**Kick-off: tilt-tray parcel sorting robot**

Small parcel depots have no room for a conveyor sorter. They want one that stands on a table. We will make its vehicle: a small battery robot that drives over a tiled track with one parcel on a tilting tray and drops it into the right opening.

**Volume and cost.** 3,000 a year, at a works cost of 800 euros or less.

**Parcels.** Up to 5 kg and 320 x 250 mm, laid on by hand, with their weight up to 90 mm off the tray's middle.

**Delivery.** The openings lie flush in the track, always on the robot's right, their near edge 210 mm from its centre line. The tray must reach full tilt within 1 s.

**Driving.** 1.8 m/s. It turns on the spot within a 550 mm circle and stands no higher than 220 mm with the tray level. One person lifts it off the table, so 10 kg at most. Tile joints may step by 3 mm.

**Track.** Each tile has magnetic marks, readable 5 to 20 mm above it, and a 13.56 MHz tag in its middle.

**Energy.** 24 V. Reckon with 20 W on average, for 4 hours between charges, and recharge within 15 minutes. The docks give 27 V and 25 A through two sprung contacts, 34 mm above the tiles and 54 mm apart.

**Safety.** If drive power is cut at full speed and load, it stops within 1.5 m. A finger under the descending tray feels no more than 100 N. It notices an obstacle ahead and shows its state to people in front.

**Surroundings.** Indoors, with cardboard fluff everywhere.

**Who makes it.** We assemble warehouse equipment and have a small machine shop. Regular suppliers cover castings, forgings, sheet metal, profiles, turned parts, plastics and rubber, springs, weldments, circuit boards and catalogue drives.

The designer's answer:

**What the parcel does to the robot**

I plan for 9 kg of robot and 5 kg of parcel: 88 and 49 N. Three cases matter.

- Lifting: the parcel lies 90 mm further from the hinge than the tray's middle.
- Delivery: the whole parcel passes over the tray's edge, outside the wheels.
- Braking: the parcel lies 90 mm forward, a moment of 49 x 0.09 = 4.4 N m on the nose.

**Getting the lip past the flank**

A hinge under the tray's middle balances the load, but the edge lies 178 mm out and swings down inside the body. With the hinge 85 mm up, 40 degrees of tilt leaves the edge 181 mm from the centre line and 24 mm above the tiles, where the wheel is. A cross belt would deliver to both sides, but we need only one, and it adds rollers and a belt for fluff to get under.

So the hinge goes near the right flank, 148 mm off centre and 85 mm up. At 70 degrees the lip stands 234 mm from the centre line and 85 mm above the track, past the opening's edge. The parcel then pulls with 49 x (0.234 - 0.175) = 2.9 N m about the right tyre. The robot resists with more than 13. With the parcel 90 mm forward, it tips over the line from that tyre to the front castor: 49 x 0.106 = 5.2 N m against about 9.

**A tilt drive that is strongest with the tray down**

The off-centre parcel needs 49 x 0.238 = 11.7 N m, and tray and arms up to 1.7 more. A 42 mm gearmotor with a 100:1 gearbox is rated at 8 N m, so it cannot sit on the hinge shaft. It drives through a 24 mm crank, a 70 mm coupler and a 36 mm lever. With the tray down these multiply torque by 2.45, giving 19.6 N m. The ratio falls to about 1.47 in mid-stroke, or 11.8 N m, but the load has moved toward the hinge by then and needs about 8.6. The margin is smallest near 15 degrees, 13.0 N m against 11.8; acceleration there draws on the 12 N m peak. At full tilt the ratio is 2.25.

The crank turns 116 degrees at 240 degrees a second: 0.48 s, or about 0.6 s with ramps. Lowered, the tray lies on four rubber rests, so the drive need not hold it there.

**Keeping a jam inside one plate**

At the 12 N m current limit the coupler pulls with 910 N with the tray down and 1,110 N at full tilt. One 12 mm aluminium plate holds both the gearbox and the shaft's rear bearing, so most of this force stays out of the chassis. Lever, crank and coupler are laser-cut steel.

The servo ends the stroke at 70 degrees. At 72 the lever's tail meets a rubber buffer, which catches a tray thrown open by hand. At 73 the crank meets a sleeved pin, with 12 / 0.0237 = 510 N, still short of dead centre.

Two stainless arms, 8 x 10 mm in section, carry the tray through slots in the deck. With the parcel 90 mm forward, one arm takes 88 N and sees about 90 MPa near its hub. With the weight off toward the front left it takes only 69 N, but sees about 130 MPa at the first tray screw's hole, which halves its section. 304 yields at about 210. Acceleration and fatigue at that hole must be worked out before release.

**A tray loaded at its edge**

The tray is moulded ABS with a 3 mm floor. Its lip overhangs the nearest screws by 118 mm, so webs up to 11 mm deep run out on both sides of each arm. Nose and tail curl up to keep parcels on. The lip rises only 11 mm, and five small fins there keep flat bags from clinging.

**Grip over tile joints**

Two driven wheels turn the robot about its middle, and the cost aim rules out steered ones. A 50 W motor with a 6:1 gearbox gives 600 rpm, which on a 66 mm tyre is 2.07 m/s. Rated torque of 0.7 N m per wheel pushes with 2 x 0.7 / 0.033 = 42 N, or 3 m/s² loaded. Each axle runs in two 6001 bearings in its own housing, so the gearbox carries no wheel load.

With one castor, a parcel at the other end would tip the robot. With two rigid ones, a 3 mm step under the front castor lifts the tyres 1.6 mm off the tiles. I fit two and spring the front one. The spring's 47 N acts at 41 mm from the swing pin and the wheel at 82 mm; with the arm's own weight that is about 25 N on the tiles. This and the weight aft hold the nose up against about 5.4 N m.

A parcel 90 mm forward plus braking puts about 50 N on that castor. I double it for tile edges and design its arm for 100 N. The tub's floor rises from 6 to 13 mm at the nose, which dips when the arm gives.

**A flat plate between two shells**

Drives, castors, battery and covers mount on one plate 55 mm above the tiles. In 3 mm aluminium it weighs about 1.0 kg. Steel 2 mm thick, nearly as stiff, weighs 2.0 kg and uses up the 10 kg limit. A die-cast frame would need a large tool, which the cost aim does not allow at this volume. The plate is laser-cut without a bend.

The covers carry ribs, bosses and screw seats. At 3,000 a year moulding pays, since thermoformed covers would need all of these added. The upper shell is ABS and the tub PC-ABS. Nose and tail are arcs about the turning centre. The wheel housings are sawn from an extrusion that already has their mounting flange.

**Fifteen minutes at the dock**

A 24 V, 4 Ah pack holds 96 Wh: 4.8 hours at 20 W. Filling it at 25 A takes 9.6 minutes, six times its capacity per hour, so I choose lithium titanate. Two straps hold its 1.6 kg, with 10 g allowed for a robot set down hard. The contacts sit in a flame-retardant panel at the tail, with the main switch sunk between and above them.

When drive power is cut, a relay puts a resistor across the motors and they brake the robot.

**Reading the tiles and seeing ahead**

Four bars of Hall sensors stand about 16 mm above the tiles, round a tag reader in the middle. Lamps and an infrared eye sit behind a dark window in the nose. A rubber hood seals the eye off from the lamps.

Twelve harnesses join the boards, motors, sensors and battery. The longer ones are tied to bridges cut in the plate. None crosses the tilt joint.

**Building it and getting back in**

Wheel drives and front castor go on the plate first, then the tilt drive as one dowelled unit. The tub, with its sensors, comes up from below, followed by the rear castor through its opening. Boards, wiring and battery go in from above, then the shell over the arms, then the tray. For service, four screws free the tray and eight the shell, without power.

**Check against the brief**

- Delivery: met, 234 mm against 210. Tilt time: about 0.6 s, to be tested.
- Parcel size: met; at 250 mm of width the floor is flat over 338 mm, against 320, so the largest lies flat but for up to 2 mm at the lip.
- 5 kg, 90 mm off: the tilt drive has the torque. Its gearbox shaft takes 13.4 / 0.032 = 420 N from the coupler in a lift and up to 1,110 N in a jam, which the supplier must confirm. The lip may sag about 10 mm with such a parcel; to be tested.
- Speed 2.07 m/s (1.8 asked), turning circle 481 mm (550 allowed), height 194 mm (220 allowed): met.
- Mass: 9.0 kg by estimate, without the tilt motor's brake and the tray's sensor; to be weighed with both against the 10 kg.
- 3 mm steps: the front wheel can rise 4.7 mm. To be tested loaded, when the nose dips to a few millimetres above the tiles.
- Magnetic marks: met on level tiles, 16 mm. Just before the tyres drop off a 3 mm step, the front bar can stand up to 19 mm above the lower tile; to be tested. On bosses as tall as the tag reader's it would stand at 21 mm and miss by 1 mm, so the bars' bosses are 2 mm shorter. A 2 mm sleeve under each screw's head keeps the tip out of the tub's floor. Tag reading: to be tested.
- Running time: met, 4.8 hours. Recharge: 9.6 minutes at full current; its tapering end is to be tested.
- Dock contacts: met, 34 mm above the tiles and 54 mm apart, as on the docks.
- Stop without power: estimated at 1.1 m, to be tested.
- Finger: the firmware limits lowering to 2 N m. Under the arms' knee that gives (2 x 2.45 + 1.7) / 0.08 = 83 N with the tray empty; to be tested. Missed if a 5 kg parcel has not slid off, which takes it past 100 N, or if a stop in mid-lift lets the loaded tray sink back: up to 13.4 / 0.08 = 168 N. A sensor on the tray must show it empty before the firmware lowers it, and a brake must hold the tilt motor whenever its power is cut, but slip when someone lifts the tray off a caught finger. That slip is to be tested, and the brake's room between motor and shell, under a tray rest's stud, to be checked. The sensor's lead will be the first to cross the tilt joint.
- Obstacle sensing and lamps: to be tested.
- Fluff: the bearings are sealed. The arms need two deck slots of 217 x 11 mm, which would let fluff in, so self-adhesive brush strips close them from the ribs on both sides. The ribs' faces are 16.5 mm apart and each strip is 9 mm high, so the bristles overlap by 2 x 9 - 16.5 = 1.5 mm. What still gets in beside the arms, and the strips' drag on the tilt drive, have to be tested. The wheel wells and the tub's castor openings stay open to fluff from the track; how much comes in there has to be tested too.
- Cost: not costed; suppliers' prices must be set against the 800 euros before release. Passive castors, the flat plate and the extruded housings serve it; the tilt drive's brake will add to it.

Other weak spots: the empty robot has only about 36 N on its tyres, so the firmware must soften its starts. A loaded start in reverse at rated torque reaches the castor's buffers, and so does braking with a parcel 90 mm forward. Parcels must be laid on, not dropped, because a compact one bears on the arms and tilt drive rather than the rests.

I have yet to put the tray's sensor and the tilt motor's brake into the model that follows. They hold up its release, because someone could be hurt.

design.py (build123d, millimetres) builds the pieces and their assembly, and ends with product, the parts list, where each made piece names the folder of its shop programs. Its other words: bodies: what moves as one, the first standing still; joins: how the copies of a body hold; joints: a tree, each at 0 in the pose drawn; flexible: thin and springy; stops: copies that meet at the end of a range; loops: pins that close a linkage; rolls: how it runs on the floor; springs: their two ends; order: each copy with the way it comes from, and how far; show: about six seconds of the product at work; along: threaded on before the wire is fixed; carries: the load of its use; yearly: how many are made in a year; spec: the ratings, loads, sizes and flows of such a product; drives: what moves each axis; tools: tool points with their payload; harnesses: wires and cables with their ends, holds and runs, cut to length. Part 1 of 3:

FILE: design.py
"""Tilt-tray parcel sorting robot. The nose points to -y, and the tray tips toward -x."""

import math
from functools import cache

from build123d import *


# Body
LENGTH, WIDTH, CORNER = 480, 380, 100
BODY = (LENGTH, WIDTH, LENGTH / 2, CORNER)  # nose and tail are arcs about the turning centre
SKIRT, WAIST, DECK, SHOULDER = 6, 62, 125, 22
SHELL_WALL, SHELL_DRAFT, TUB_WALL, TUB_DRAFT, TUB_EDGE = 3, 1, 2.5, 1.5, 5
TUB_FLOOR = SKIRT + TUB_WALL
RAMP_Y, RAMP = -80, 2.5  # the floor rises 7 to the nose, which dips when the front castor gives
SEAM, SEAM_GAP = 34, 0.7
WHEEL_WAVE, NOSE_WAVE, TAIL_WAVE = (155, 72), (140, 44), (160, 82)  # half length and top of the seam's rises
RECESS_W, RECESS_IN, RECESS_Y, RECESS_ANGLE = 12, 11, 57, 30
WINDOW = [(150, 95), (143, 83), (54, 75), (49, 65)]  # half of the nose window, x and z
SLOT_X, SLOT_W = (-146, 71), 11  # long enough to pass over the lowered arms
SLOT_RIB = 9  # from a slot's middle to the ribs that carry its brushes
BRUSH_W, BRUSH_BACK, BRUSH_PILE, BRUSH_REACH = 4.8, 0.8, 2.5, 3.5
WELL_X, WELL_HALF, WELL_TOP, WELL_SLOT = 161.2, 39, 54, 25
TAIL_NOTCH_W, TAIL_NOTCH_Z = 92, 20
TAIL_STEP = (80, 83)  # width and top of the square step in the seam's crest at the tail
REST_X, REST_Y, REST_D, REST_H = 60, 194, 20, 20
RIB_TIP, RIB_DRAFT = 1.4, 0.75
DECK_RIB_H, FLOOR_RIB_H = 6, 3
LENS_IN, LENS_T, LENS_HALF, LENS_Z = 3.2, 2.5, 154, (54, 98)
LENS_SCREW, EAR_T, EAR_W = (95, -203), 2.5, 12
PANEL_R, PANEL_T, PANEL_HALF, PANEL_Z = 235.6, 2.5, 56, (13, 88)
PANEL_SCREW, SWITCH_Y, SWITCH_Z, SWITCH_CUT, SWITCH_POCKET = (41, 216), PANEL_R - 4, 64, (19.2, 13), (26, 20)
CONTACT_ANGLE, CONTACT_Z, CONTACT_D, CONTACT_H, CONTACT_STUD = 6.5, 34, 18, 4, 18
BOSS_D, BOSS_TOP, BOSS_HOLE, PILOT = 6.4, 16, 8.5, 2.3  # bosses for 2.9 thread-forming screws
TOWER_D, COVER_HOLE = 15, 5  # the covers' M4 holes take up their shrinkage

# Tray
TRAY = (472, 355.6, 202, 112)  # length over the humps, width, end radius, corner radius
TRAY_Z, TRAY_WALL, TRAY_EDGE = 155, 3, 0.8
END_L, END_SWEEP, END_RISE, HUMP_RISE, HUMP_HALF = 43, 48, 26, 14, 130
LIP_START, LIP_RISE = 105, 11
FIN_PITCH, FIN_L, FIN_H = 58, 52, 3
TRAY_RIB_Z, TRAY_RIB_Y, TRAY_RIM = 146, 96, (336, 280, 70)
TRAY_SCREW_X, COUNTERSINK = (-REST_X, 5), 9.2  # flush ISO 10642 M4 heads
TONGUE_X, TONGUE_Z, TONGUE_PLAY = (-40, 40), 141, 0.3  # tongues that centre the tray between the arms
WEB_OFFSET, WEB_KNEE = 9, -80  # webs on both sides of each arm, as deep as the tongues, carry the overhanging lip

# Chassis
CHASSIS_Z, CHASSIS_T, CHASSIS_IN, READER_HOLE = 55, 3, 5, 108
CHASSIS_TOP = CHASSIS_Z + CHASSIS_T
BACKING_GAP = 0.6  # pushed in so far, window and tail panel meet the chassis' edge
PILLAR_H = 40
RECESS_Z = CHASSIS_TOP + PILLAR_H + SHELL_WALL
CLEAR = {3: 3.4, 4: 4.5, 5: 5.5, 6: 6.6}
PITCH = {3: 0.5, 4: 0.7, 5: 0.8, 6: 1}
LEAD, SHEET_CORNER = 0.5, 4  # lead-in chamfers, corners of sheet
CLINCH_HOLE = {3: 4.2, 4: 5.4, 5: 6.4}

# Wheels
WHEEL_D, HUB_D, WHEEL_X, WHEEL_W = 66, 50, 164, 22
AXLE_Z = WHEEL_D / 2
HUB_HOLES, HUB_HOLE_D, HUB_HOLE_R, HUB_HOLE_DEPTH = 12, 2.5, 20, 4
TREADS, TREAD_W, TREAD_L, TREAD_DEPTH = 24, 2, 8, 1.5

# Wheel drives
BEARING_BORE, BEARING_D, BEARING_W, BEARING_LIP = 12, 28, 8, 24  # 6001
HOUSING_X, HOUSING_L, HOUSING_SEAT, HOUSING_FLANGE = 124, 34, 32, (64, 10)
HOUSING_BOLTS, DOWEL_D, DOWEL_HOLE, DOWEL_DEPTH, PILOT_DEPTH, GEARBOX_THREAD = (52, 20), 4, 4.1, 8.5, 3, 8.5
GEARBOX, GEARBOX_PILOT, GEARBOX_PCD, GEARBOX_FLANGE = 42, 35, 50, 5  # 42 mm square flange
WHEEL_GEAR_L, TILT_GEAR_L, MOTOR_L = 33, 52, 27
MOTOR_SHAFT, MOTOR_SHAFT_L, MOTOR_KEY, MOTOR_KEY_TOP = 8, 13, 3, 5.2  # keyed shaft of the gearbox
CLIP_GROOVE, CLIP_GROOVE_W = 29.4, 1.3  # DIN 472, 28 mm bore
AXLE_SHOULDER = HOUSING_SEAT - 2 * BEARING_W
AXLE_START, AXLE_COLLAR, AXLE_END, AXLE_COLLAR_D, AXLE_STEP_D, AXLE_SOCKET, AXLE_KEYWAY = 3, 13, 58.5, 18, 16, 11.5, 11.2
AXLE_KEY_AT, AXLE_KEY_L, AXLE_THREAD = 41, 10, 10
SHIM_T, SLIP, WASHER = 1, 0.02, (5.3, 15, 1.2)
JOURNAL_D, DOWEL_SEAT = BEARING_BORE + 0.01, DOWEL_D - 0.02  # press fits
HUB_BOSS_D, HUB_BOSS_L = 21, WHEEL_X - HOUSING_X - HOUSING_SEAT - SHIM_T
HUB_POCKET_D, HUB_POCKET = 16, 3
KEY, KEY_FLOOR, KEY_TOP = 4, 3.5, 7.8  # DIN 6885 on 12 mm, from the axis

# Tilt
PIVOT, TILT = (-148, 85), 70
ARM_Y, PLATE_T, ARM_TOP, ARM_H, ARM_END, ARM_ELBOW, ARM_SLOPE = 35, 8, 145, 10, 67, 43, 56

# Tilt linkage
HUB_R, EYE_R, KEY_ANGLE, LINK_T = 13, 9, 180, 10
LEVER, LEVER_ANGLE, TAIL, TAIL_ANGLE, TAIL_R = 36, -97, 28.6, 120, 6
CRANK_AT, CRANK, COUPLER = (-72, 92), 24, 70
CRANK_BORE, CRANK_KEY, CRANK_KEY_TOP = 10, 3, 6.4  # DIN 6885 on 10 mm
LEVER_Y, PIN_D, PIN_L, PIN_THREAD, BUSH_D, COUPLER_T = 78, 8, 10, 6, 10, 7.6  # 0.4 of end play with both bush flanges
CRANK_Y = LEVER_Y + PIN_L
TILT_GEAR_D, TILT_PILOT, TILT_PCD, TILT_SHOULDER, TILT_POCKET = 42, 25, 35, (12, 8), 43
GEARBOX_Y = CRANK_Y + LINK_T + TILT_SHOULDER[1]
STAND_Y, STAND_T, STAND_W, STAND_R, STAND_BOLTS, STAND_THREAD = -53, 12, 44, 18.5, (-15, 15), 11
STAND_H, STAND_FOOT, STAND_SEAT = PIVOT[1] - CHASSIS_TOP, 17, BEARING_D - 0.02
FRAME_Y, FRAME_R, FRAME_BOLTS, FRAME_DOWELS = GEARBOX_Y + BEARING_W - STAND_T / 2, 26, (15, -38, -95), (-10, -70)  # holes from the rock shaft, seen from the tail
SHAFT_Y, SHAFT_KEY_L, SHAFT_GROOVE = (-63, 118), 10, (11.5, 1.1)  # DIN 471 grooves
HUBS = (-ARM_Y, ARM_Y, LEVER_Y - LINK_T / 2)
SHAFT_KEYS = (*(s * (ARM_Y + (SHAFT_KEY_L - PLATE_T) / 2) for s in (-1, 1)), HUBS[2])
SHAFT_STOPS = (  # the face that each circlip stops, and the side on which the clip lies
    (LEVER_Y, 1), (LEVER_Y - LINK_T - 0.4, -1), (ARM_Y - PLATE_T / 2, -1), (PLATE_T / 2 - ARM_Y, 1), (FRAME_Y + STAND_T / 2, 1), (STAND_Y - STAND_T / 2 - 0.2, -1))
SENSOR_AT, SENSOR_D, SENSOR_GAP, SENSOR_L = (-153.5, 107), 8, 1.2, 40
BUFFER_AT = (-176, HUBS[2])
STOP_AT, STOP_D, STOP_L, STOP_LUG, SLEEVE_D = (-44, 108), 8, 26, 20, 18  # a sleeved ISO 2338 pin stops the crank past full tilt, short of dead centre
STOP_SEAT, SLEEVE_BORE = STOP_D - 0.02, STOP_D - 0.4  # press fits

# Castors
CASTOR_Y, CASTOR_H, CASTOR_D, CASTOR_TRAIL, CASTOR_PLATE, CASTOR_HOLES, CASTOR_OPENING = 184, CHASSIS_Z, 40, 12, 42, 32, 72
SWING_T, SWING_W, SWING_PIVOT, SWING_EAR, SWING_STEP, SWING_SEAT, SWING_END = 2.5, 46, (-90, 24), 20, -147, 35, -208
SWING_OVER, HANGER_OVER, SWING_PIN_D, SWING_PIN_L, SWING_HOLE, EAR_BELOW = 58, 64.5, 5, 71, 5.2, 8
SWING_WINDOW = (SWING_W + 6, SWING_END - 4, SWING_STEP + 6)  # width and ends of the chassis' opening, into which the arm rises
CASTOR_PLATE_T, PIN_GROOVE, PIN_GROOVE_AT = 1.5, (4, 0.8), HANGER_OVER / 2 + 0.4
GUIDE_Y, GUIDE_L, GUIDE_SLOT, SPRING_D, SPRING_WIRE = -131, 20, (8.4, 6.8), 13.5, 1.5
SPRING_TOP = CHASSIS_Z - WASHER[2]
SPRING_L = SPRING_TOP - SWING_SEAT - SWING_T
BUMP_STOP = (16, -128)
DROOP, BUMP = -1.5, 3.3  # the wheel drops 2.1 to the guide's head, and rises 4.7 to the buffers

# Battery and boards
BATTERY, BATTERY_X = (80, 200, 52), 85
STRAP_Y, STRAP_W, STRAP_T, STRAP_FOOT, STRAP_BOLTS, STRAP_HOLE, PAD_T = 60, 20, 1.5, 19, 108, 5, 2
STRAP_H, PAD, PAD_FREE = PAD_T + BATTERY[2] - 2, (72, 44), 3
BOARD_T, BOARD_HOLE, BOARD_MARGIN, BOARD_CORNER = 1.6, 3.2, 5, 2
CONTROLLER, CONTROLLER_AT = (130, 70), (0, -180, CHASSIS_Z + 20)
DRIVER, DRIVER_AT = (134, 76), (-90, -105, CHASSIS_Z + 8)
POWER, POWER_AT = (112, 78), (80, 145, CHASSIS_Z + 8)
EYE_Y, HOOD, HOOD_TUNNEL, HOOD_BACK, HOOD_WALL, HOOD_PRESS = -29, (19, 12), (10, 10), 5.5, 2, 0.3  # infrared receiver, from the controller's middle
PEG_X, PEG_HOLE, PEG_L = 7.5, 2.2, 3.5
THERMAL_PAD, THERMAL_PAD_Y = (110, 14, 5), -92
READER = (60, 60)
HALL_BAR, HALL_ROW, HALL_SCREWS, HALL_PITCH = (83, 20), 5, 74, 12
HALL_R = 52  # from the turning centre to the middle of a bar
HALL_DROP = 2  # the bars sit so much lower than the reader, to read the marks past a step
FLUX_W, FLUX_T, FLUX_GAP = 9, 0.5, 3

# Connectors, from the middle of their boards, and their pins
POWER_PLUGS = {"J1": (49, 0), "J2": (-39, 28), "J3": (-49, 16), "J4": (-50, -5), "J5": (-34, -34), "J6": (49, -22)}
DRIVER_PLUGS = {"J1": (48, 27), "J2": (61, -20.5), "J3": (-61, 10)}
CONTROLLER_PLUGS = {"J1": (-25, 29), "J2": (-44, 29), **{f"J{3 + k}": (-8 + 13 * k, 29) for k in range(5)}}
BRIDGE_PITCH, PLUG_ROW = 12, 27
CHANNELS = {"L": 3 * BRIDGE_PITCH, "R": 0, "T": -3 * BRIDGE_PITCH}  # left wheel, right wheel, tilt
HALL_PLUG, READER_PLUG = (0, -5), (0, -14)
LOGIC_PINS, MONITOR_PINS = ("+24V", "GND", "RUN", "ENABLE", "DOCK", "CHARGE_ON", "AMPS", "HEAT"), ("HEAT", "GND", "ALLOW")
BUS_PINS, HOME_PINS = ("+24V", "GND", "CANH", "CANL", "ENABLE"), ("+24V", "GND", "HOME")
HALL_PINS, READER_PINS = ("+3V3", "GND", "SCL", "SDA"), ("+3V3", "GND", "TAG_ASK", "TAG_DATA")
PHASES, ENCODER_PINS = "UVW", ("+5V", "GND", "H1", "H2", "H3", "A", "B")

UP = (Align.CENTER, Align.CENTER, Align.MIN)
DOWN = (Align.CENTER, Align.CENTER, Align.MAX)
FLIP = Rot(180, 0, 0)
SIDES = (1, -1)


def four(x, y, about=(0, 0)):
    return [(about[0] + i * x, about[1] + j * y) for j in (-1, 1) for i in SIDES]


def polar(r, angle, about=(0, 0)):
    return about[0] + r * math.cos(math.radians(angle)), about[1] + r * math.sin(math.radians(angle))


def heading(a, b):
    return math.degrees(math.atan2(b[1] - a[1], b[0] - a[0]))


def slope(angle):
    return math.tan(math.radians(angle))


def board_holes(size, about=(0, 0)):
    return four(size[0] / 2 - BOARD_MARGIN, size[1] / 2 - BOARD_MARGIN, about)


def crank_angle(tilt):
    """Where the crank points with the tray at that tilt."""
    pin = polar(LEVER, LEVER_ANGLE + tilt, PIVOT)
    span = math.dist(pin, CRANK_AT)
    return heading(CRANK_AT, pin) + math.degrees(math.acos((span**2 + CRANK**2 - COUPLER**2) / (2 * span * CRANK)))


# Places worked out from the sizes
CORNER_AT = (WIDTH / 2 - CORNER, math.sqrt((LENGTH / 2 - CORNER) ** 2 - (WIDTH / 2 - CORNER) ** 2))
PILLARS = four(WIDTH / 2 - RECESS_IN, RECESS_Y) + four(*polar(CORNER - RECESS_IN, RECESS_ANGLE, CORNER_AT))
RECESS_MOUTHS = four(WIDTH / 2 + 10, RECESS_Y) + four(*polar(CORNER + 10, RECESS_ANGLE, CORNER_AT))
RESTS, TRAY_SCREWS = four(REST_X, REST_Y), [(x, s * ARM_Y) for x in TRAY_SCREW_X for s in SIDES]
TOWERS = four(165, 125) + four(85, 190)
HOUSING_SCREWS = [at for s in SIDES for at in four(HOUSING_BOLTS[1] / 2, HOUSING_BOLTS[0] / 2, (s * (HOUSING_X + HOUSING_L / 2), 0))]
HOUSING_DOWELS = [(s * (HOUSING_X + HOUSING_L / 2), t * HOUSING_BOLTS[0] / 2) for s in SIDES for t in SIDES]
STAND_DOWELS = [(PIVOT[0], STAND_Y)] + [(PIVOT[0] - x, FRAME_Y) for x in FRAME_DOWELS]
STAND_SCREWS = [(PIVOT[0] - x, y) for y, bolts in ((STAND_Y, STAND_BOLTS), (FRAME_Y, FRAME_BOLTS)) for x in bolts]
FRAME_GEAR, FRAME_SENSOR, FRAME_STOP = ((PIVOT[0] - x, z - PIVOT[1]) for x, z in (CRANK_AT, SENSOR_AT, STOP_AT))
SHAFT_GROOVES = [face + side * SHAFT_GROOVE[1] / 2 for face, side in SHAFT_STOPS]
LEVER_PIN, CRANK_PIN = polar(LEVER, LEVER_ANGLE, PIVOT), polar(CRANK, crank_angle(0), CRANK_AT)
CRANK_TRAVEL = round(crank_angle(TILT) - crank_angle(0), 1)
STRAP_SCREWS = four(STRAP_BOLTS / 2, STRAP_Y, (BATTERY_X, 0))
HANGER_SCREWS = [(side * 20, SWING_PIVOT[0]) for side in SIDES]
BUMP_STOPS = [(side * BUMP_STOP[0], BUMP_STOP[1]) for side in SIDES]
FRONT_CASTOR_SCREWS, REAR_CASTOR_SCREWS = (four(CASTOR_HOLES / 2, CASTOR_HOLES / 2, (0, y)) for y in (-CASTOR_Y, CASTOR_Y))
CHASSIS_NUTS = TOWERS + HANGER_SCREWS + REAR_CASTOR_SCREWS + BUMP_STOPS  # pressed in from above
CHASSIS_NUTS_BELOW = STRAP_SCREWS + [BUFFER_AT]
LOW_STANDOFFS = board_holes(DRIVER, DRIVER_AT) + board_holes(POWER, POWER_AT)
TALL_STANDOFFS = board_holes(CONTROLLER, CONTROLLER_AT)
EYE_AT, CONTROLLER_EDGE = (0, CONTROLLER_AT[1] + EYE_Y, CONTROLLER_AT[2] + BOARD_T), CONTROLLER_AT[1] - CONTROLLER[1] / 2
HALL_BARS = [Rot(0, 0, angle) * Pos(0, HALL_R, BOSS_TOP - HALL_DROP) for angle in (180, 270, 0, 90)]  # nose, left, tail, right
HALL_BOSSES = [bar * Pos(side * HALL_SCREWS / 2, HALL_ROW) for bar in HALL_BARS for side in SIDES]
LENS_SCREWS, PANEL_SCREWS = ([(side * x, y) for side in SIDES] for x, y in (LENS_SCREW, PANEL_SCREW))
TIES = {  # bridges for cable ties: x, y and the way the wires run
    "tilt rear": (-14, 125, 90), "tilt middle": (-26, 62, 40), "tilt front": (-100, -42, 65), "left": (-47, -42, 50), "right": (-62, -22, 50),
    "home rear": (-110, 151, 0), "home corner": (-38, 150, 160), "home side": (-26, 106, 90), "home middle": (-66, 48, 35), "home front": (-115, -42, 75),
    "supply rear": (-6, 68, 80), "supply front": (-14, -68, 90), "logic rear": (12, 66, 80), "logic front": (1, -73, 90), "floor": (18, -73, 90),
}


def plan(length, width, end, corner, inset=0):
    """Straight flanks, round corners and an arc across each end."""
    centre = (0, length / 2 - end)
    angle = math.degrees(math.acos((width / 2 - corner) / (end - corner)))
    flank, blend = (width / 2 - inset, polar(end - corner, angle, centre)[1]), polar(end - inset, angle, centre)
    with BuildSketch(mode=Mode.PRIVATE) as outline:
        with BuildLine():
            for s in SIDES:
                Line((s * flank[0], -s * flank[1]), (s * flank[0], s * flank[1]))
                RadiusArc((s * flank[0], s * flank[1]), (s * blend[0], s * blend[1]), inset - corner)
                RadiusArc((s * blend[0], s * blend[1]), (-s * blend[0], s * blend[1]), inset - end)
                RadiusArc((-s * blend[0], s * blend[1]), (-s * flank[0], s * flank[1]), inset - corner)
        make_face()
    return outline.sketch


def rib(a, b, tip, root):
    """A drafted rib from a to b, between the heights of its tip and its root."""
    way = Vector(*b) - Vector(*a)
    half = RIB_TIP / 2 + abs(root - tip) * slope(RIB_DRAFT)
    with BuildPart(mode=Mode.PRIVATE) as wall:
        with BuildSketch(Plane(a, x_dir=(-way.Y, way.X, 0), z_dir=way)):
            Polygon((-RIB_TIP / 2, tip), (RIB_TIP / 2, tip), (half, root), (-half, root), align=None)
        extrude(amount=way.length, dir=way.normalized())
    return wall.part


def bent_section(points, t):
    """Sheet of thickness t along a middle line, bent to an inside radius of t."""
    with BuildSketch(mode=Mode.PRIVATE) as section:
        with BuildLine():
            FilletPolyline(*points, radius=1.5 * t)
        trace(line_width=t)
    return section.sketch


@cache
def below_seam(lift=0):
    """All that lies under the wavy seam between shell and tub."""
    trough = WHEEL_WAVE[0] + 3
    with BuildPart(mode=Mode.PRIVATE) as space:
        Box(2 * WIDTH, 2 * LENGTH, 2 * (SEAM + lift))
        for plane, (half, top), reach in ((Plane.YZ.offset(-WIDTH), WHEEL_WAVE, 2 * WIDTH), (Plane.XZ.offset(trough), NOSE_WAVE, LENGTH - trough), (Plane.XZ.offset(-LENGTH), TAIL_WAVE, LENGTH - trough)):
            with BuildSketch(plane):
                with BuildLine():
                    for s in SIDES:
                        Bezier((s * half, SEAM + lift), (s * 0.6 * half, SEAM + lift), (s * 0.3 * half, top + lift), (0, top + lift))
                    Polyline((half, SEAM + lift), (half, 0), (-half, 0), (-half, SEAM + lift))
                make_face()
            extrude(amount=reach, dir=plane.z_dir)
        with BuildSketch(Plane.XZ.offset(-LENGTH)) as step:
            with Locations((0, TAIL_STEP[1] + lift)):
                Trapezoid(TAIL_STEP[0] + 8, 20, 80, align=(Align.CENTER, Align.MAX))
            fillet(step.vertices().group_by(Axis.Y)[-1], 2)
        extrude(amount=LENGTH / 2 + 20)
    return space.part


@cache
def shell_skin(inset=0):
    """The upper shell's outer body, or the room that lies so far inside it."""
    with BuildPart(mode=Mode.PRIVATE) as skin:
        extrude(plan(*BODY, inset - WAIST * slope(SHELL_DRAFT)), DECK - inset, taper=SHELL_DRAFT)
        fillet(skin.edges().group_by(Axis.Z)[-1], SHOULDER - inset)
        for at, mouth in zip(PILLARS, RECESS_MOUTHS):  # screw recesses in the shoulder
            with BuildSketch(Plane.XY.offset(RECESS_Z - inset)):
                SlotCenterPoint(mouth, at, RECESS_W + 2 * inset)
            extrude(amount=SHOULDER + 10, taper=-1.5, mode=Mode.SUBTRACT)
    return skin.part


def window_prism(grow=0):
    """The nose window, drawn out toward the front."""
    with BuildPart(mode=Mode.PRIVATE) as prism:
        with BuildSketch(Plane.XZ.offset(172)):
            Polygon(*[(-x, z) for x, z in WINDOW], *WINDOW[::-1], align=None)
            offset(amount=grow - 0.6, kind=Kind.INTERSECTION)
        extrude(amount=130, taper=-0.75)
    return prism.part


@cache
def make_upper_shell():
    under = DECK - SHELL_WALL
    lines = [((-WIDTH / 2, s * y), (WIDTH / 2, s * y)) for y in (ARM_Y - SLOT_RIB, ARM_Y + SLOT_RIB, 128) for s in SIDES]
    lines += [((x, math.copysign(ARM_Y + SLOT_RIB, y)), (x, y - math.copysign(10, y))) for x, y in RESTS]
    with BuildPart() as inside:  # ribs and bosses
        for a, b in lines:
            add(rib(a, b, under - DECK_RIB_H, DECK))
        with BuildSketch(Plane.XY.offset(under - DECK_RIB_H)):
            with Locations(*RESTS):
                Circle(10 + RIB_TIP / 2)
        extrude(amount=DECK_RIB_H + 2, taper=-RIB_DRAFT)
        with BuildSketch(Plane.XY.offset(under - DECK_RIB_H)):
            with Locations(*RESTS):
                Circle(10 - RIB_TIP / 2)
        extrude(amount=DECK_RIB_H + 2, taper=RIB_DRAFT, mode=Mode.SUBTRACT)
        with Locations(*[(x, y, LENS_Z[1]) for x, y in LENS_SCREWS]):
            Cone(BOSS_D / 2, BOSS_D / 2 + 0.3, DECK - LENS_Z[1], align=UP)
            Cone(PILOT / 2, PILOT / 2 - 0.2, 21, align=UP, mode=Mode.SUBTRACT)
        add(shell_skin(SHELL_WALL - 1), mode=Mode.INTERSECT)
    with BuildPart() as shell:
        add(shell_skin())
        add(shell_skin(SHELL_WALL), mode=Mode.SUBTRACT)
        add(below_seam(), mode=Mode.SUBTRACT)
        add(window_prism(), mode=Mode.SUBTRACT)
        add(inside.part)
        with BuildSketch(Plane.XY.offset(under)):
            with Locations(*[(sum(SLOT_X) / 2, s * ARM_Y) for s in SIDES]):
                RectangleRounded(SLOT_X[1] - SLOT_X[0], SLOT_W, 2)
            with Locations(*RESTS):
                Circle(CLEAR[6] / 2)
        extrude(amount=SHELL_WALL, mode=Mode.SUBTRACT)
        with Locations(*[(x, y, RECESS_Z) for x, y in PILLARS]):
            Hole(COVER_HOLE / 2, SHELL_WALL + 1)
    return shell.part


@cache
def tub_skin(inset=0):
    """The tub's outer body with its wheel wells and hollow towers, or the room that lies so far inside it."""
    with BuildPart(mode=Mode.PRIVATE) as skin:
        extrude(plan(*BODY, inset + WAIST * slope(TUB_DRAFT)), 96 + inset, taper=-TUB_DRAFT)
        with BuildSketch(Plane.YZ) as ramp:
            Polygon((RAMP_Y - LENGTH, 0), (LENGTH, 0), (LENGTH, SKIRT + inset), (RAMP_Y, SKIRT + inset), (RAMP_Y - LENGTH, SKIRT + inset + LENGTH * slope(RAMP)), align=None)
            fillet(ramp.vertices().group_by(Axis.X)[1], 600)
        extrude(amount=WIDTH, both=True, mode=Mode.SUBTRACT)
        walls = skin.faces().filter_by(lambda face: abs(face.normal_at().Z) < 0.1)
        fillet(walls.edges().filter_by(lambda edge: edge.bounding_box().max.Z < SEAM), TUB_EDGE - inset)
        with BuildSketch(Plane.XY.offset(SKIRT - 1)):
            with Locations(*[(s * (WELL_X + 30), 0) for s in SIDES]):
                RectangleRounded(60 + 2 * inset, 2 * (WELL_HALF + inset), 2 + inset)
        extrude(amount=100, taper=1, mode=Mode.SUBTRACT)
        with Locations(*TOWERS):
            Cone(TOWER_D / 2 + inset, TOWER_D / 2 + inset - 2, CHASSIS_Z - TUB_WALL + inset, align=UP, mode=Mode.SUBTRACT)
    return skin.part


@cache
def below_tub_rim(sink=0):
    """All that lies under the tub's rim, which drops at the wheel wells and at the tail."""
    with BuildPart(mode=Mode.PRIVATE) as space:
        add(below_seam(-SEAM_GAP - sink))
        with BuildSketch(Plane.XY.offset(WELL_TOP - sink)):  # the chassis passes over the wells
            Rectangle(WIDTH - 2 * CHASSIS_IN + 2 + 2 * sink, 2 * WELL_HALF + 16)
        extrude(amount=30, taper=-3, mode=Mode.SUBTRACT)
        with BuildSketch(Plane.YZ) as slot:  # the hubs drop in from above
            with Locations((0, AXLE_Z - WELL_SLOT / 2 - sink)):
                Trapezoid(WELL_SLOT + 4 + 2 * sink, 40, 87, rotation=180, align=(Align.CENTER, Align.MAX))
            fillet(slot.vertices().group_by(Axis.Y)[0], 10)
        extrude(amount=WELL_X + 8, both=True, mode=Mode.SUBTRACT)
        with BuildSketch(Plane.XZ.offset(-LENGTH)) as notch:
            with Locations((0, TAIL_NOTCH_Z - sink)):
                Trapezoid(TAIL_NOTCH_W + 2 * sink, 70, 87, rotation=180, align=(Align.CENTER, Align.MAX))
            fillet(notch.vertices().group_by(Axis.Y)[0], 6)
        extrude(amount=LENGTH / 2 + 20, mode=Mode.SUBTRACT)
    return space.part


@cache
def make_lower_tub():
    bosses = [(b.position.X, b.position.Y, b.position.Z) for b in HALL_BOSSES] + [(x, y, BOSS_TOP) for x, y in board_holes(READER) + PANEL_SCREWS]
    guides = zip(four(*polar(CORNER - 7.5, 48, CORNER_AT)) + four(*polar(LENGTH / 2 - 7.5, 62))[:2], four(*CORNER_AT) + [(0, 0)] * 2)
    with BuildPart() as inside:  # ribs and bosses
        for s in SIDES:
            add(rib((-WIDTH / 2, s * 80), (WIDTH / 2, s * 80), TUB_FLOOR + FLOOR_RIB_H, SKIRT))
        for a, b in zip(four(64, 80), four(64, LENGTH / 2)):
            add(rib(a, b, TUB_FLOOR + FLOOR_RIB_H - 0.5, SKIRT).rotate(Axis((0, RAMP_Y, SKIRT), (-1, 0, 0)), RAMP * (b[1] < 0)))
        with BuildSketch(Plane.XY.offset(SKIRT)):  # guides that centre the shell's skirt
            with Locations(*[Location(at, heading(centre, at)) for at, centre in guides]):
                Rectangle(10, 2.1)
        extrude(amount=SEAM + 6 - SKIRT, taper=RIB_DRAFT)
        with Locations(*bosses):
            Cone(BOSS_D / 2 + 0.15, BOSS_D / 2, BOSS_TOP - SKIRT, align=DOWN)
        add(tub_skin(TUB_WALL - 0.8), mode=Mode.INTERSECT)
    with BuildPart() as tub:
        add(tub_skin())
        add(tub_skin(TUB_WALL), mode=Mode.SUBTRACT)
        with BuildPart(mode=Mode.INTERSECT):
            add(below_tub_rim())
            with Locations(*TOWERS):
                Cylinder(TOWER_D - 3, WAIST, align=UP)
        add(inside.part)
        with Locations(*[(x, y, BOSS_TOP) for x, y, _ in bosses]):  # all end at one height above the floor's face
            Hole(PILOT / 2, BOSS_HOLE)
        with Locations(*TOWERS):
            Hole(COVER_HOLE / 2)
        with Locations((0, CASTOR_Y), (0, -CASTOR_Y)):
            Hole(CASTOR_OPENING / 2)
    return tub.part


def ear(at, z, wall):
    """A drafted tab that reaches from a wall at that y to a screw, with an open slot."""
    way, reach = math.copysign(1, at[1]), abs(wall - at[1])
    with BuildPart(mode=Mode.PRIVATE) as tab:
        with BuildSketch(Plane((at[0], wall, z), x_dir=(1, 0, 0), z_dir=(0, -way, 0))):
            Rectangle(EAR_W, EAR_T + 2 * reach * slope(0.55))
        extrude(amount=reach + 4, taper=0.55)
        with BuildSketch(Plane.XY.offset(z)):
            with Locations(at):
                Circle(1.55)
                Polygon((1.55, 0), (-1.55, 0), (-1.7, -5 * way), (1.7, -5 * way), align=None)
        extrude(amount=EAR_T, both=True, mode=Mode.SUBTRACT)
    return tab.part


def make_nose_window():
    with BuildPart() as window:
        with BuildSketch(Plane.XZ.offset(168)):
            with Locations((0, sum(LENS_Z) / 2 + 1)):
                RectangleRounded(2 * LENS_HALF, LENS_Z[1] - LENS_Z[0] + 3, 4)
        extrude(amount=80, taper=0.75)
        add(shell_skin(LENS_IN + LENS_T), mode=Mode.SUBTRACT)
        for at in LENS_SCREWS:
            add(ear(at, LENS_Z[1] - EAR_T / 2, -LENGTH / 2))
        add(shell_skin(LENS_IN), mode=Mode.INTERSECT)
    return window.part


def switch_pocket(grow=0):
    """The recess that keeps the rocker behind the charging contacts"""
    with BuildPart(mode=Mode.PRIVATE) as pocket:
        with BuildSketch(Plane((0, SWITCH_Y - grow, SWITCH_Z), x_dir=(1, 0, 0), z_dir=(0, 1, 0))):
            RectangleRounded(SWITCH_POCKET[0] + 1.6 * grow, SWITCH_POCKET[1] + 1.6 * grow, 2 + 0.8 * grow)
        extrude(amount=12, taper=-10)
    return pocket.part


def make_tail_panel():
    """Insulating carrier of the charging contacts and the main switch"""
    with BuildPart() as panel:
        with BuildSketch(Plane.XZ.offset(-LENGTH / 2)):
            with Locations((0, sum(PANEL_Z) / 2)):
                RectangleRounded(2 * PANEL_HALF, PANEL_Z[1] - PANEL_Z[0], 3)
            with Locations(*[(s * polar(PANEL_R - PANEL_T / 2, CONTACT_ANGLE)[1], CONTACT_Z) for s in SIDES]):
                Circle(CLEAR[5] / 2, mode=Mode.SUBTRACT)
        extrude(amount=20)
        Cylinder(PANEL_R - PANEL_T, DECK, align=UP, mode=Mode.SUBTRACT)
        add(switch_pocket(PANEL_T))
        add(switch_pocket(), mode=Mode.SUBTRACT)
        with Locations((0, SWITCH_Y, SWITCH_Z)):
            Box(SWITCH_CUT[0], 4 * PANEL_T, SWITCH_CUT[1], mode=Mode.SUBTRACT)  # cut-out of a 21 x 15 rocker switch
        for at in PANEL_SCREWS:
            add(ear(at, BOSS_TOP + EAR_T / 2, LENGTH / 2))
        Cylinder(PANEL_R, DECK, align=UP, mode=Mode.INTERSECT)
    return panel.part


def floor_end(x):
    """Where the tray's floor starts to curl up."""
    return TRAY[0] / 2 - END_L - END_SWEEP * (2 * x / TRAY[1]) ** 2


def tray_height(x, y):
    """A flat floor, curled up at nose and tail, with a low lip on the side it tips to."""
    end = max(abs(y) - floor_end(x), 0) / END_L
    lip = max(-x - LIP_START, 0) / (TRAY[1] / 2 - LIP_START)
    hump = (1 + math.cos(math.pi * min(abs(x) / HUMP_HALF, 1))) / 2
    return TRAY_Z + (END_RISE + HUMP_RISE * hump) * end**2 + LIP_RISE * lip**2


@cache
def below_tray(depth=0):
    """All that lies more than that depth under the tray's face."""
    far = TRAY[0] / 2 + 40
    with BuildPart(mode=Mode.PRIVATE) as space:
        for x in range(-210, 211, 30):
            start, floor, tip = floor_end(x) + depth / 2, tray_height(x, 0) - depth, tray_height(x, far - depth / 2) - depth
            with BuildSketch(Plane.YZ.offset(x)):
                with BuildLine():
                    for s in SIDES:
                        Bezier((s * start, floor), (s * (start + far) / 2, floor), (s * far, tip))
                    Line((-start, floor), (start, floor))
                    Polyline((far, tip), (far, 0), (-far, 0), (-far, tip))
                make_face()
        loft()
    return space.part


@cache
def make_tray():
    top, rest, rim = TRAY_Z + 50, DECK + REST_H, -TRAY_RIM[1] / 2
    with BuildPart() as webs:
        for s in SIDES:
            for y in (ARM_Y - WEB_OFFSET, ARM_Y + WEB_OFFSET):
                add(rib((rim, s * y), (REST_X, s * y), TONGUE_Z, top))
        with BuildSketch(Plane.XZ):  # they run out into the rim and the far rib
            Polygon((rim, top), (rim, TRAY_RIB_Z), (WEB_KNEE, TONGUE_Z), (0, TONGUE_Z), (REST_X, TRAY_RIB_Z), (REST_X, top), align=None)
        extrude(amount=TRAY_RIB_Y, both=True, mode=Mode.INTERSECT)
    with BuildPart() as under:
        with BuildSketch(Plane.XY.offset(TRAY_RIB_Z)):  # low rim round the floor
            RectangleRounded(TRAY_RIM[1] + RIB_TIP, TRAY_RIM[0] + RIB_TIP, TRAY_RIM[2] + RIB_TIP / 2)
        extrude(amount=30, taper=-RIB_DRAFT)
        with BuildSketch(Plane.XY.offset(TRAY_RIB_Z)):
            RectangleRounded(TRAY_RIM[1] - RIB_TIP, TRAY_RIM[0] - RIB_TIP, TRAY_RIM[2] - RIB_TIP / 2)
        extrude(amount=30, taper=RIB_DRAFT, mode=Mode.SUBTRACT)
        for s in SIDES:
            add(rib((s * REST_X, -REST_Y), (s * REST_X, REST_Y), TRAY_RIB_Z, top))
            for y in (ARM_Y, TRAY_RIB_Y):
                add(rib((-TRAY_RIM[1] / 2, s * y), (TRAY_RIM[1] / 2, s * y), TRAY_RIB_Z, top))
        for x in TONGUE_X:
            add(rib((x, -ARM_Y), (x, ARM_Y), TONGUE_Z, top))
        add(webs.part)
        with BuildSketch(Plane.YZ):  # room for the arms, with a lead-in
            with Locations(*[(s * ARM_Y, ARM_TOP + 0.5) for s in SIDES]):
                Trapezoid(PLATE_T + 2 * TONGUE_PLAY + 10 * slope(10), 5, 80, align=(Align.CENTER, Align.MAX))
        extrude(amount=REST_X, both=True, mode=Mode.SUBTRACT)
        with Locations(*[(x, y, ARM_TOP) for x, y in TRAY_SCREWS]):
            Cone(5, 5.3, 15, align=UP)
        with Locations(*[(REST_X, s * ARM_Y, ARM_TOP) for s in SIDES]):  # hollow pads on the arms' tips
            Cone(4.5, 4.8, 15, align=UP)
            Cone(2.6, 2.4, 15, align=UP, mode=Mode.SUBTRACT)
        with Locations(*[(x, y, rest) for x, y in RESTS]):  # hollow feet
            Cone(6, 6.4, 25, align=UP)
            Cone(4, 3.7, 25, align=UP, mode=Mode.SUBTRACT)
        add(below_tray(TRAY_WALL / 2), mode=Mode.INTERSECT)
    with BuildPart() as fins:  # five fins on the lip keep flat items from clinging
        for k in range(-2, 3):
            y, x0 = k * FIN_PITCH, -TRAY[1] / 2 + (7 if abs(k) == 2 else 3)
            a, m, b = ((x, tray_height(x, y) + rise) for x, rise in ((x0, -0.5), (x0 + FIN_L / 2, FIN_H), (x0 + FIN_L, -0.5)))
            with BuildSketch(Plane.XZ.offset(-y)):
                with BuildLine():
                    ThreePointArc(a, m, b)
                    ThreePointArc(b, (m[0], m[1] - FIN_H - 1), a)
                make_face()
            extrude(amount=1, both=True)
    with BuildPart() as tray:
        extrude(Pos(0, 0, TRAY_Z - 5) * plan(*TRAY, 0.2), 55, taper=-1)
        add(below_tray(), mode=Mode.INTERSECT)
        flanks = tray.faces().filter_by(lambda face: abs(face.normal_at().Z) < 0.1)
        fillet(flanks.edges().filter_by(lambda edge: min((edge @ 0).Z, (edge @ 1).Z) > TRAY_Z - 1), TRAY_EDGE)
        add(below_tray(TRAY_WALL), mode=Mode.SUBTRACT)
        add(under.part)
        add(fins.part)
        with Locations(*[(x, y, TRAY_Z + 1) for x, y in TRAY_SCREWS]):
            CounterSinkHole(COVER_HOLE / 2, COUNTERSINK / 2 + 1, TRAY_Z - ARM_TOP + 2, 90)
    return tray.part


@cache
def make_chassis():
    """The plate that carries the drives, the battery and three of the boards"""
    backings = ((-1, LENS_HALF, LENS_IN + LENS_T), (1, PANEL_HALF, LENGTH / 2 - PANEL_R + PANEL_T))
    with BuildPart() as chassis:
        with BuildSketch():
            add(plan(*BODY, CHASSIS_IN))
            for end, half, inset in backings:  # set back behind the nose window and the tail panel
                with BuildSketch(mode=Mode.SUBTRACT):
                    with Locations((0, end * LENGTH / 2)):
                        Rectangle(2 * half + 6, LENGTH)
                    add(plan(*BODY, inset + BACKING_GAP), mode=Mode.SUBTRACT)
            Circle(READER_HOLE / 2, mode=Mode.SUBTRACT)
            with Locations(*[(s * (WHEEL_X + 17), 0) for s in SIDES]):
                RectangleRounded(40, 60, 4, mode=Mode.SUBTRACT)  # tyres
            with Locations((0, LENGTH / 2)):
                RectangleRounded(2 * PANEL_HALF - 16, 62, 10, mode=Mode.SUBTRACT)  # switch, contacts and their wires
            with Locations((PIVOT[0] + 33, LEVER_Y + 4)):
                RectangleRounded(102, 34, 8, mode=Mode.SUBTRACT)  # lever, coupler and crank
            with Locations((0, SWING_WINDOW[1])):
                RectangleRounded(SWING_WINDOW[0], SWING_WINDOW[2] - SWING_WINDOW[1], 3, align=(Align.CENTER, Align.MIN), mode=Mode.SUBTRACT)
            with Locations((122, -140), (-62, 172)):
                Circle(14, mode=Mode.SUBTRACT)  # finger holes
            for places, d in ((CHASSIS_NUTS + CHASSIS_NUTS_BELOW, CLINCH_HOLE[4]), ([(0, GUIDE_Y)], CLINCH_HOLE[5]), (LOW_STANDOFFS + TALL_STANDOFFS, CLINCH_HOLE[3]),
                              (PILLARS, CLEAR[4]), (HOUSING_SCREWS + STAND_SCREWS, CLEAR[5]), (HOUSING_DOWELS + STAND_DOWELS, DOWEL_HOLE)):
                with Locations(*places):
                    Circle(d / 2, mode=Mode.SUBTRACT)
            with Locations(*[Location((x, y), angle) for x, y, angle in TIES.values()]):
                with GridLocations(1, 7, 1, 2):
                    SlotOverall(7, 3, mode=Mode.SUBTRACT)
        extrude(amount=CHASSIS_T)
    return chassis.part


def housing_section(bore):
    """The extruded section of the wheel housing."""
    top = CHASSIS_Z - AXLE_Z
    with BuildSketch(mode=Mode.PRIVATE) as section:
        Rectangle(GEARBOX, GEARBOX)
        with Locations((0, top)):
            Rectangle(*HOUSING_FLANGE, align=(Align.CENTER, Align.MAX))
        fillet(section.vertices(), 2)
        Circle(bore / 2, mode=Mode.SUBTRACT)
    return section.sketch


def make_wheel_housing():
    """Along z from the gearbox's face"""
    with BuildPart() as housing:
        extrude(housing_section(BEARING_LIP), HOUSING_L)
        Cylinder(BEARING_D / 2, HOUSING_SEAT, align=UP, mode=Mode.SUBTRACT)  # H7 for two 6001 bearings
        Cylinder(GEARBOX_PILOT / 2, PILOT_DEPTH, align=UP, mode=Mode.SUBTRACT)
        for d, z in ((GEARBOX_PILOT, 0), (BEARING_D, PILOT_DEPTH)):
            with Locations((0, 0, z)):
                Cone(d / 2 + LEAD, d / 2, LEAD, align=UP, mode=Mode.SUBTRACT)
        with Locations((0, 0, AXLE_SHOULDER)):
            Cylinder(CLIP_GROOVE / 2, CLIP_GROOVE_W, align=DOWN, mode=Mode.SUBTRACT)
        with PolarLocations(GEARBOX_PCD / 2, 4, 45):
            add(FLIP * tapped(3, GEARBOX_THREAD), mode=Mode.SUBTRACT)
        with Locations(Location((0, CHASSIS_Z - AXLE_Z, HOUSING_L / 2), (-90, 0, 0))):
            with GridLocations(*HOUSING_BOLTS, 2, 2):
                Hole(2.5)
            with GridLocations(HOUSING_BOLTS[0], 1, 2, 1):
                Hole(DOWEL_SEAT / 2)
    return housing.part


def tapped(d, depth):
    """A blind tapped hole down from z = 0, with its deeper core and the drill's point."""
    core, drilled = (d - PITCH[d]) / 2, depth + 3 * PITCH[d]
    return turned((0, 0), (d / 2, 0), (d / 2, -depth), (core, -depth), (core, -drilled), (0, -drilled - core * slope(20)))


def turned(*profile):
    """A profile of radii and heights, revolved about z."""
    with BuildPart(mode=Mode.PRIVATE) as round_body:
        with BuildSketch(Plane.XZ):
            Polygon(*profile, align=None)
        revolve(axis=Axis.Z)
    return round_body.part


def axle_profile():
    journal, seat, collar = JOURNAL_D / 2, (BEARING_BORE - SLIP) / 2, AXLE_COLLAR_D / 2
    return [(collar - LEAD, AXLE_START), (collar, AXLE_START + LEAD), (collar, AXLE_COLLAR), (AXLE_STEP_D / 2, AXLE_COLLAR + 1), (AXLE_STEP_D / 2, AXLE_SHOULDER),
            (journal, AXLE_SHOULDER), (journal, HOUSING_SEAT), (seat, HOUSING_SEAT + SHIM_T), (seat, AXLE_END - LEAD), (seat - LEAD, AXLE_END)]


def make_axle():
    """Along z from the gearbox's face"""
    socket, floor = MOTOR_SHAFT / 2, AXLE_START + AXLE_SOCKET
    with BuildPart() as axle:
        add(turned((0, floor + socket * slope(20)), (socket, floor), (socket, AXLE_START + LEAD), (socket + LEAD, AXLE_START), *axle_profile(), (0, AXLE_END)))
        add(Pos(0, 0, AXLE_END) * tapped(5, AXLE_THREAD), mode=Mode.SUBTRACT)
        with BuildSketch(Plane((0, KEY_FLOOR, AXLE_KEY_AT), x_dir=(0, 0, 1), z_dir=(0, 1, 0))):
            SlotOverall(AXLE_KEY_L, KEY)
        extrude(amount=KEY, mode=Mode.SUBTRACT)
        with BuildSketch(Plane((0, 0, AXLE_START), x_dir=(0, 0, 1), z_dir=(0, 1, 0))):  # slot for the key of the gearbox's shaft, which floats in the socket
            SlotOverall(2 * AXLE_KEYWAY, MOTOR_KEY)
        extrude(amount=AXLE_COLLAR_D, mode=Mode.SUBTRACT)
    return axle.part


def hub_profile():
    boss, rim = HUB_BOSS_D / 2, HUB_D / 2
    return [(boss - LEAD, -HUB_BOSS_L), (boss, LEAD - HUB_BOSS_L), (boss, 0), (rim, 0), (rim, WHEEL_W)]


def make_wheel_hub():
    bore = BEARING_BORE / 2
    with BuildPart() as hub:
        add(turned((bore, WHEEL_W), (bore, LEAD - HUB_BOSS_L), (bore + LEAD, -HUB_BOSS_L), *hub_profile()))
        with Locations((0, 0, WHEEL_W)):
            Hole(HUB_POCKET_D / 2, HUB_POCKET)
            with PolarLocations(HUB_HOLE_R, HUB_HOLES):
                Hole(HUB_HOLE_D / 2, HUB_HOLE_DEPTH)
        Box(KEY_TOP, KEY, 3 * WHEEL_W, align=(Align.MIN, Align.CENTER, Align.CENTER), mode=Mode.SUBTRACT)  # DIN 6885 keyway
    return hub.part


def make_tyre():
    with BuildPart() as tyre:
        Cylinder(WHEEL_D / 2, WHEEL_W - 1)
        fillet(tyre.edges().filter_by(GeomType.CIRCLE), 3)
        Hole(HUB_D / 2)
        for s in SIDES:  # cross grooves in both shoulders
            with BuildSketch(Plane((0, 0, s * (WHEEL_W / 2 - TREAD_L)), x_dir=(1, 0, 0), z_dir=(0, 0, s))):
                with PolarLocations(WHEEL_D / 2, TREADS):
                    Rectangle(2 * TREAD_DEPTH, TREAD_W)
            extrude(amount=TREAD_L, taper=-1, mode=Mode.SUBTRACT)
    return tyre.part


def keyed_bore(d, key, top, t):
    """A bore through plate of thickness t, with its DIN 6885 keyway and the M4 hole of a set screw on the key."""
    with BuildPart(mode=Mode.PRIVATE) as bore:
        Cylinder(d / 2, t, align=UP)
        with Locations((0, 0, t)):
            Cone(d / 2, d / 2 + LEAD, LEAD, align=DOWN)
        with Locations(Rot(0, 0, KEY_ANGLE)):
            Box(top, key, t, align=(Align.MIN, Align.CENTER, Align.MIN))
            with Locations(Location((0, 0, t / 2), (0, 90, 0))):
                Cylinder(2, HUB_R + 2, align=UP)
    return bore.part


def arm_outline():
    """About the rock shaft: level to the elbow, up to the knee, then along the tray."""
    rise, end = ARM_TOP - ARM_H / 2 - PIVOT[1], ARM_END - PIVOT[0]
    knee = ARM_ELBOW + rise / slope(ARM_SLOPE)
    with BuildSketch(mode=Mode.PRIVATE) as outline:
        with BuildLine():
            FilletPolyline((0, 0), (ARM_ELBOW, 0), (knee, rise), (end, rise), radius=7)
        trace(line_width=ARM_H)
        Circle(HUB_R)
        fillet([v for v in outline.vertices() if 0 < v.X < HUB_R - 0.1], 10)
        fillet(outline.vertices().group_by(Axis.X)[-1], 1.5)
    return outline.sketch


def make_arm():
    with BuildPart() as arm:
        extrude(arm_outline(), PLATE_T, dir=(0, 0, 1))
        add(keyed_bore(BEARING_BORE, KEY, KEY_TOP, PLATE_T), mode=Mode.SUBTRACT)
        with Locations(*[Location((x - PIVOT[0], ARM_TOP - PIVOT[1], PLATE_T / 2), (-90, 0, 0)) for x in TRAY_SCREW_X]):
            Hole(2, ARM_H + 1)  # M4
    return arm.part


def link_outline(*ends):
    """A hub with a tapered limb to each end: its place and radius."""
    with BuildSketch(mode=Mode.PRIVATE) as outline:
        Circle(HUB_R)
        for at, r in ends:
            way, lean = heading((0, 0), at), math.degrees(math.acos((HUB_R - r) / math.hypot(*at)))
            Polygon(polar(HUB_R, way - lean), polar(r, way - lean, at), polar(r, way + lean, at), polar(HUB_R, way + lean), align=None)
            with Locations(at):
                Circle(r)
    return outline.sketch


def lever_outline():
    return link_outline((polar(LEVER, LEVER_ANGLE), EYE_R), (polar(TAIL, TAIL_ANGLE), TAIL_R))


def make_lever():
    """Its tail flags the home sensor, and meets the buffer past full tilt"""
    with BuildPart() as lever:
        extrude(lever_outline(), LINK_T)
        add(keyed_bore(BEARING_BORE, KEY, KEY_TOP, LINK_T), mode=Mode.SUBTRACT)
        with Locations(polar(LEVER, LEVER_ANGLE)):
            Hole(PIN_THREAD / 2)
    return lever.part


def make_crank():
    """On the tilt gearbox's shaft"""
    with BuildPart() as crank:
        extrude(link_outline(((CRANK, 0), EYE_R)), LINK_T)
        add(keyed_bore(CRANK_BORE, CRANK_KEY, CRANK_KEY_TOP, LINK_T), mode=Mode.SUBTRACT)
        with Locations((CRANK, 0)):
            Hole(PIN_THREAD / 2)
    return crank.part


def make_coupler():
    """From crank to lever"""
    with BuildPart() as coupler:
        with BuildSketch():
            SlotCenterPoint((COUPLER / 2, 0), (0, 0), 2 * EYE_R)
        extrude(amount=COUPLER_T)
        with Locations((0, 0, COUPLER_T), (COUPLER, 0, COUPLER_T)):
            CounterSinkHole(BUSH_D / 2, BUSH_D / 2 + 0.3, counter_sink_angle=90)  # H7 for flanged bushes
    return coupler.part


def make_rock_shaft():
    """Along z, which is the robot's y"""
    with BuildPart() as shaft:
        with Locations((0, 0, SHAFT_Y[0])):
            Cylinder((BEARING_BORE - SLIP) / 2, SHAFT_Y[1] - SHAFT_Y[0], align=UP)
        chamfer(shaft.edges().filter_by(GeomType.CIRCLE), LEAD)
        with Locations(*[(0, 0, at - SHAFT_GROOVE[1] / 2) for at in SHAFT_GROOVES]):
            add(ring(SHAFT_GROOVE[0], 2 * BEARING_BORE, SHAFT_GROOVE[1]), mode=Mode.SUBTRACT)
        with BuildSketch(Plane((KEY_FLOOR, 0, 0), x_dir=(0, 0, 1), z_dir=(1, 0, 0))):
            with Locations(*[(at, 0) for at in SHAFT_KEYS]):
                SlotOverall(SHAFT_KEY_L + KEY, KEY)
        extrude(amount=KEY, mode=Mode.SUBTRACT)
    return shaft.part

def stand_outline(stock=0):
    """An arch round the bearing on a wider foot; stock is left on the sole."""
    with BuildSketch(mode=Mode.PRIVATE) as outline:
        Circle(STAND_R)
        Rectangle(2 * STAND_R, STAND_H, align=(Align.CENTER, Align.MAX))
        with Locations((0, STAND_FOOT - STAND_H)):
            Rectangle(STAND_W, STAND_FOOT + stock, align=(Align.CENTER, Align.MAX))
        fillet([v for v in outline.vertices() if math.isclose(v.Y, STAND_FOOT - STAND_H)], 1.5)
    return outline.sketch


def bearing_plate(outline, bolts, dowels):
    """A plate on edge: a bearing seat that opens toward +z, and M5 and dowel holes in its sole."""
    r = DOWEL_SEAT / 2
    with BuildPart(mode=Mode.PRIVATE) as plate:
        extrude(outline, STAND_T / 2, both=True)
        with Locations((0, 0, STAND_T / 2)):
            CounterBoreHole(BEARING_LIP / 2, STAND_SEAT / 2, BEARING_W)  # N7 for a 6001 bearing
            Cone(STAND_SEAT / 2, STAND_SEAT / 2 + LEAD, LEAD, align=DOWN, mode=Mode.SUBTRACT)
        for places, hole in ((bolts, tapped(5, STAND_THREAD)), (dowels, turned((0, 0), (r, 0), (r, -DOWEL_DEPTH), (0, -DOWEL_DEPTH - r * slope(20))))):
            with Locations(*[Location((x, -STAND_H, 0), (90, 0, 0)) for x in places]):
                add(hole, mode=Mode.SUBTRACT)
    return plate.part


def make_bearing_stand():
    """Carries the rock shaft's front end"""
    return bearing_plate(stand_outline(), STAND_BOLTS, [0])


def frame_outline(stock=0):
    """Seen from the tail, about the rock shaft; stock is left on the sole."""
    with BuildSketch(mode=Mode.PRIVATE) as outline:
        with Locations((STAND_W / 2, FRAME_GEAR[1] + FRAME_R)):
            Rectangle(STAND_W / 2 - FRAME_GEAR[0] + FRAME_R, FRAME_GEAR[1] + FRAME_R + STAND_H + stock, align=(Align.MAX, Align.MAX))
        fillet(outline.vertices().group_by(Axis.Y)[-1].sort_by(Axis.X)[0], FRAME_R)
        fillet(outline.vertices().group_by(Axis.Y)[-1].sort_by(Axis.X)[-1], 10)
        SlotArc(Edge.make_line(FRAME_GEAR, FRAME_STOP), STOP_LUG)  # lug for the stop pin
        fillet(outline.vertices().sort_by_distance(FRAME_STOP)[2:4], 3)  # the lug's roots
    return outline.sketch


def make_tilt_frame():
    """Holds the gearbox and the rock shaft's rear bearing, so that the coupler's force stays out of the chassis"""
    with BuildPart() as frame:
        add(bearing_plate(frame_outline(), FRAME_BOLTS, FRAME_DOWELS))
        with Locations((*FRAME_GEAR, STAND_T / 2)):
            CounterBoreHole(TILT_PILOT / 2, TILT_POCKET / 2, BEARING_W)  # H7 for the gearbox's pilot
            Cone(TILT_POCKET / 2, TILT_POCKET / 2 + LEAD, LEAD, align=DOWN, mode=Mode.SUBTRACT)
            with Locations((0, 0, -BEARING_W)):
                Cone(TILT_PILOT / 2, TILT_PILOT / 2 + LEAD, LEAD, align=DOWN, mode=Mode.SUBTRACT)
            with PolarLocations(TILT_PCD / 2, 4, 45):
                Hole(CLEAR[4] / 2)
        with Locations(FRAME_SENSOR):
            Hole(SENSOR_D / 2)  # M8 x 1 for the home sensor
        with Locations((*FRAME_STOP, STAND_T / 2)):
            CounterSinkHole(STOP_SEAT / 2, STOP_SEAT / 2 + LEAD, counter_sink_angle=90)  # P7 for the stop pin
    return frame.part


def make_castor_arm():
    """Swings under the nose with the front castor; the spring bears on its lower step"""
    web, seat, side = CASTOR_H + SWING_T / 2, SWING_SEAT + SWING_T / 2, (SWING_OVER - SWING_T) / 2
    back, low = SWING_PIVOT[0] + SWING_EAR / 2, SWING_PIVOT[1] - EAR_BELOW
    with BuildPart() as arm:
        extrude(Plane.YZ * bent_section([(back, seat), (SWING_STEP, seat), (SWING_STEP, web), (SWING_END, web)], SWING_T), SWING_W / 2, both=True)
        extrude(Plane.XZ.offset(-SWING_PIVOT[0]) * bent_section([(-side, low), (-side, seat), (side, seat), (side, low)], SWING_T), SWING_EAR / 2, both=True)
        fillet(arm.edges().filter_by(Axis.X).group_by(Axis.Z)[0] + arm.edges().filter_by(Axis.Z).group_by(Axis.Y)[0], SHEET_CORNER)
        with Locations(Location((0, *SWING_PIVOT), (0, 90, 0))):
            Hole(SWING_HOLE / 2)
        with BuildSketch():
            with Locations(*FRONT_CASTOR_SCREWS):
                Circle(CLINCH_HOLE[4] / 2)
            with Locations((0, GUIDE_Y)):
                SlotOverall(*GUIDE_SLOT, rotation=90)
        extrude(amount=CHASSIS_TOP, mode=Mode.SUBTRACT)
    return arm.part


def make_castor_hanger():
    """About the swing pin"""
    side, web = (HANGER_OVER - SWING_T) / 2, CHASSIS_Z - SWING_T / 2 - SWING_PIVOT[1]
    with BuildPart() as hanger:
        extrude(Plane.XZ * bent_section([(-side, -EAR_BELOW), (-side, web), (side, web), (side, -EAR_BELOW)], SWING_T), SWING_EAR / 2, both=True)
        fillet(hanger.edges().filter_by(Axis.X).group_by(Axis.Z)[0], SHEET_CORNER)
        with Locations(Rot(0, 90, 0)):
            Hole(SWING_HOLE / 2)
        with Locations(*[(x, 0) for x, _ in HANGER_SCREWS]):
            Hole(CLEAR[4] / 2)
    return hanger.part


def make_swing_pin():
    """With grooves for two DIN 6799 clips"""
    with BuildPart() as pin:
        Cylinder(SWING_PIN_D / 2, SWING_PIN_L)
        chamfer(pin.edges().filter_by(GeomType.CIRCLE), LEAD)
        with Locations((0, 0, PIN_GROOVE_AT), (0, 0, -PIN_GROOVE_AT - PIN_GROOVE[1])):
            add(ring(PIN_GROOVE[0], 2 * SWING_PIN_D, PIN_GROOVE[1]), mode=Mode.SUBTRACT)
    return pin.part


def make_castor_spring():
    """The room that its coils take as fitted"""
    return ring(SPRING_D - 2 * SPRING_WIRE, SPRING_D, SPRING_L)


def strap_line():
    side, top, foot = BATTERY[0] / 2 + 0.5 + STRAP_T / 2, STRAP_H + STRAP_T / 2, STRAP_T / 2
    return [(-side - STRAP_FOOT, foot), (-side, foot), (-side, top), (side, top), (side, foot), (side + STRAP_FOOT, foot)]


def make_battery_strap():
    """Draws the pack down on its foam pads"""
    with BuildPart() as strap:
        extrude(Plane.XZ * bent_section(strap_line(), STRAP_T), STRAP_W / 2, both=True)
        ends = strap.edges().filter_by(Axis.Z).group_by(Axis.X)
        fillet(ends[0] + ends[-1], SHEET_CORNER)
        with GridLocations(STRAP_BOLTS, 1, 2, 1):
            Hole(STRAP_HOLE / 2)
    return strap.part


def make_battery_pad():
    """Drawn free; the pack presses it down by a third"""
    with BuildPart() as pad:
        with BuildSketch():
            RectangleRounded(*PAD, 4)
        extrude(amount=PAD_FREE)
    return pad.part


def contact_profile():
    r = CONTACT_D / 2
    return [(2, -CONTACT_STUD), (2.5, LEAD - CONTACT_STUD), (2.5, 0), (r, 0), (r, CONTACT_H - 1), (r - 1, CONTACT_H)]


def make_charging_contact():
    """A flat head on an M5 stud"""
    return turned((0, -CONTACT_STUD), *contact_profile(), (0, CONTACT_H))


def board(size, holes):
    with BuildPart() as laminate:
        with BuildSketch():
            RectangleRounded(*size, BOARD_CORNER)
            with Locations(*holes):
                Circle(BOARD_HOLE / 2, mode=Mode.SUBTRACT)
        extrude(amount=BOARD_T)
    return laminate.part


def make_controller_board():
    with BuildPart() as controller:
        add(board(CONTROLLER, board_holes(CONTROLLER)))
        with Locations(*[(s * PEG_X, EYE_Y) for s in SIDES]):
            Hole(PEG_HOLE / 2)
    return controller.part


def hood_room(length):
    """The tunnel in the hood, from behind the receiver toward the nose."""
    with BuildPart(mode=Mode.PRIVATE) as room:
        with Locations((0, EYE_AT[1] + HOOD_BACK, EYE_AT[2])):
            Box(HOOD_TUNNEL[0], length, HOOD_TUNNEL[1], align=(Align.CENTER, Align.MAX, Align.MIN))
    return room.part
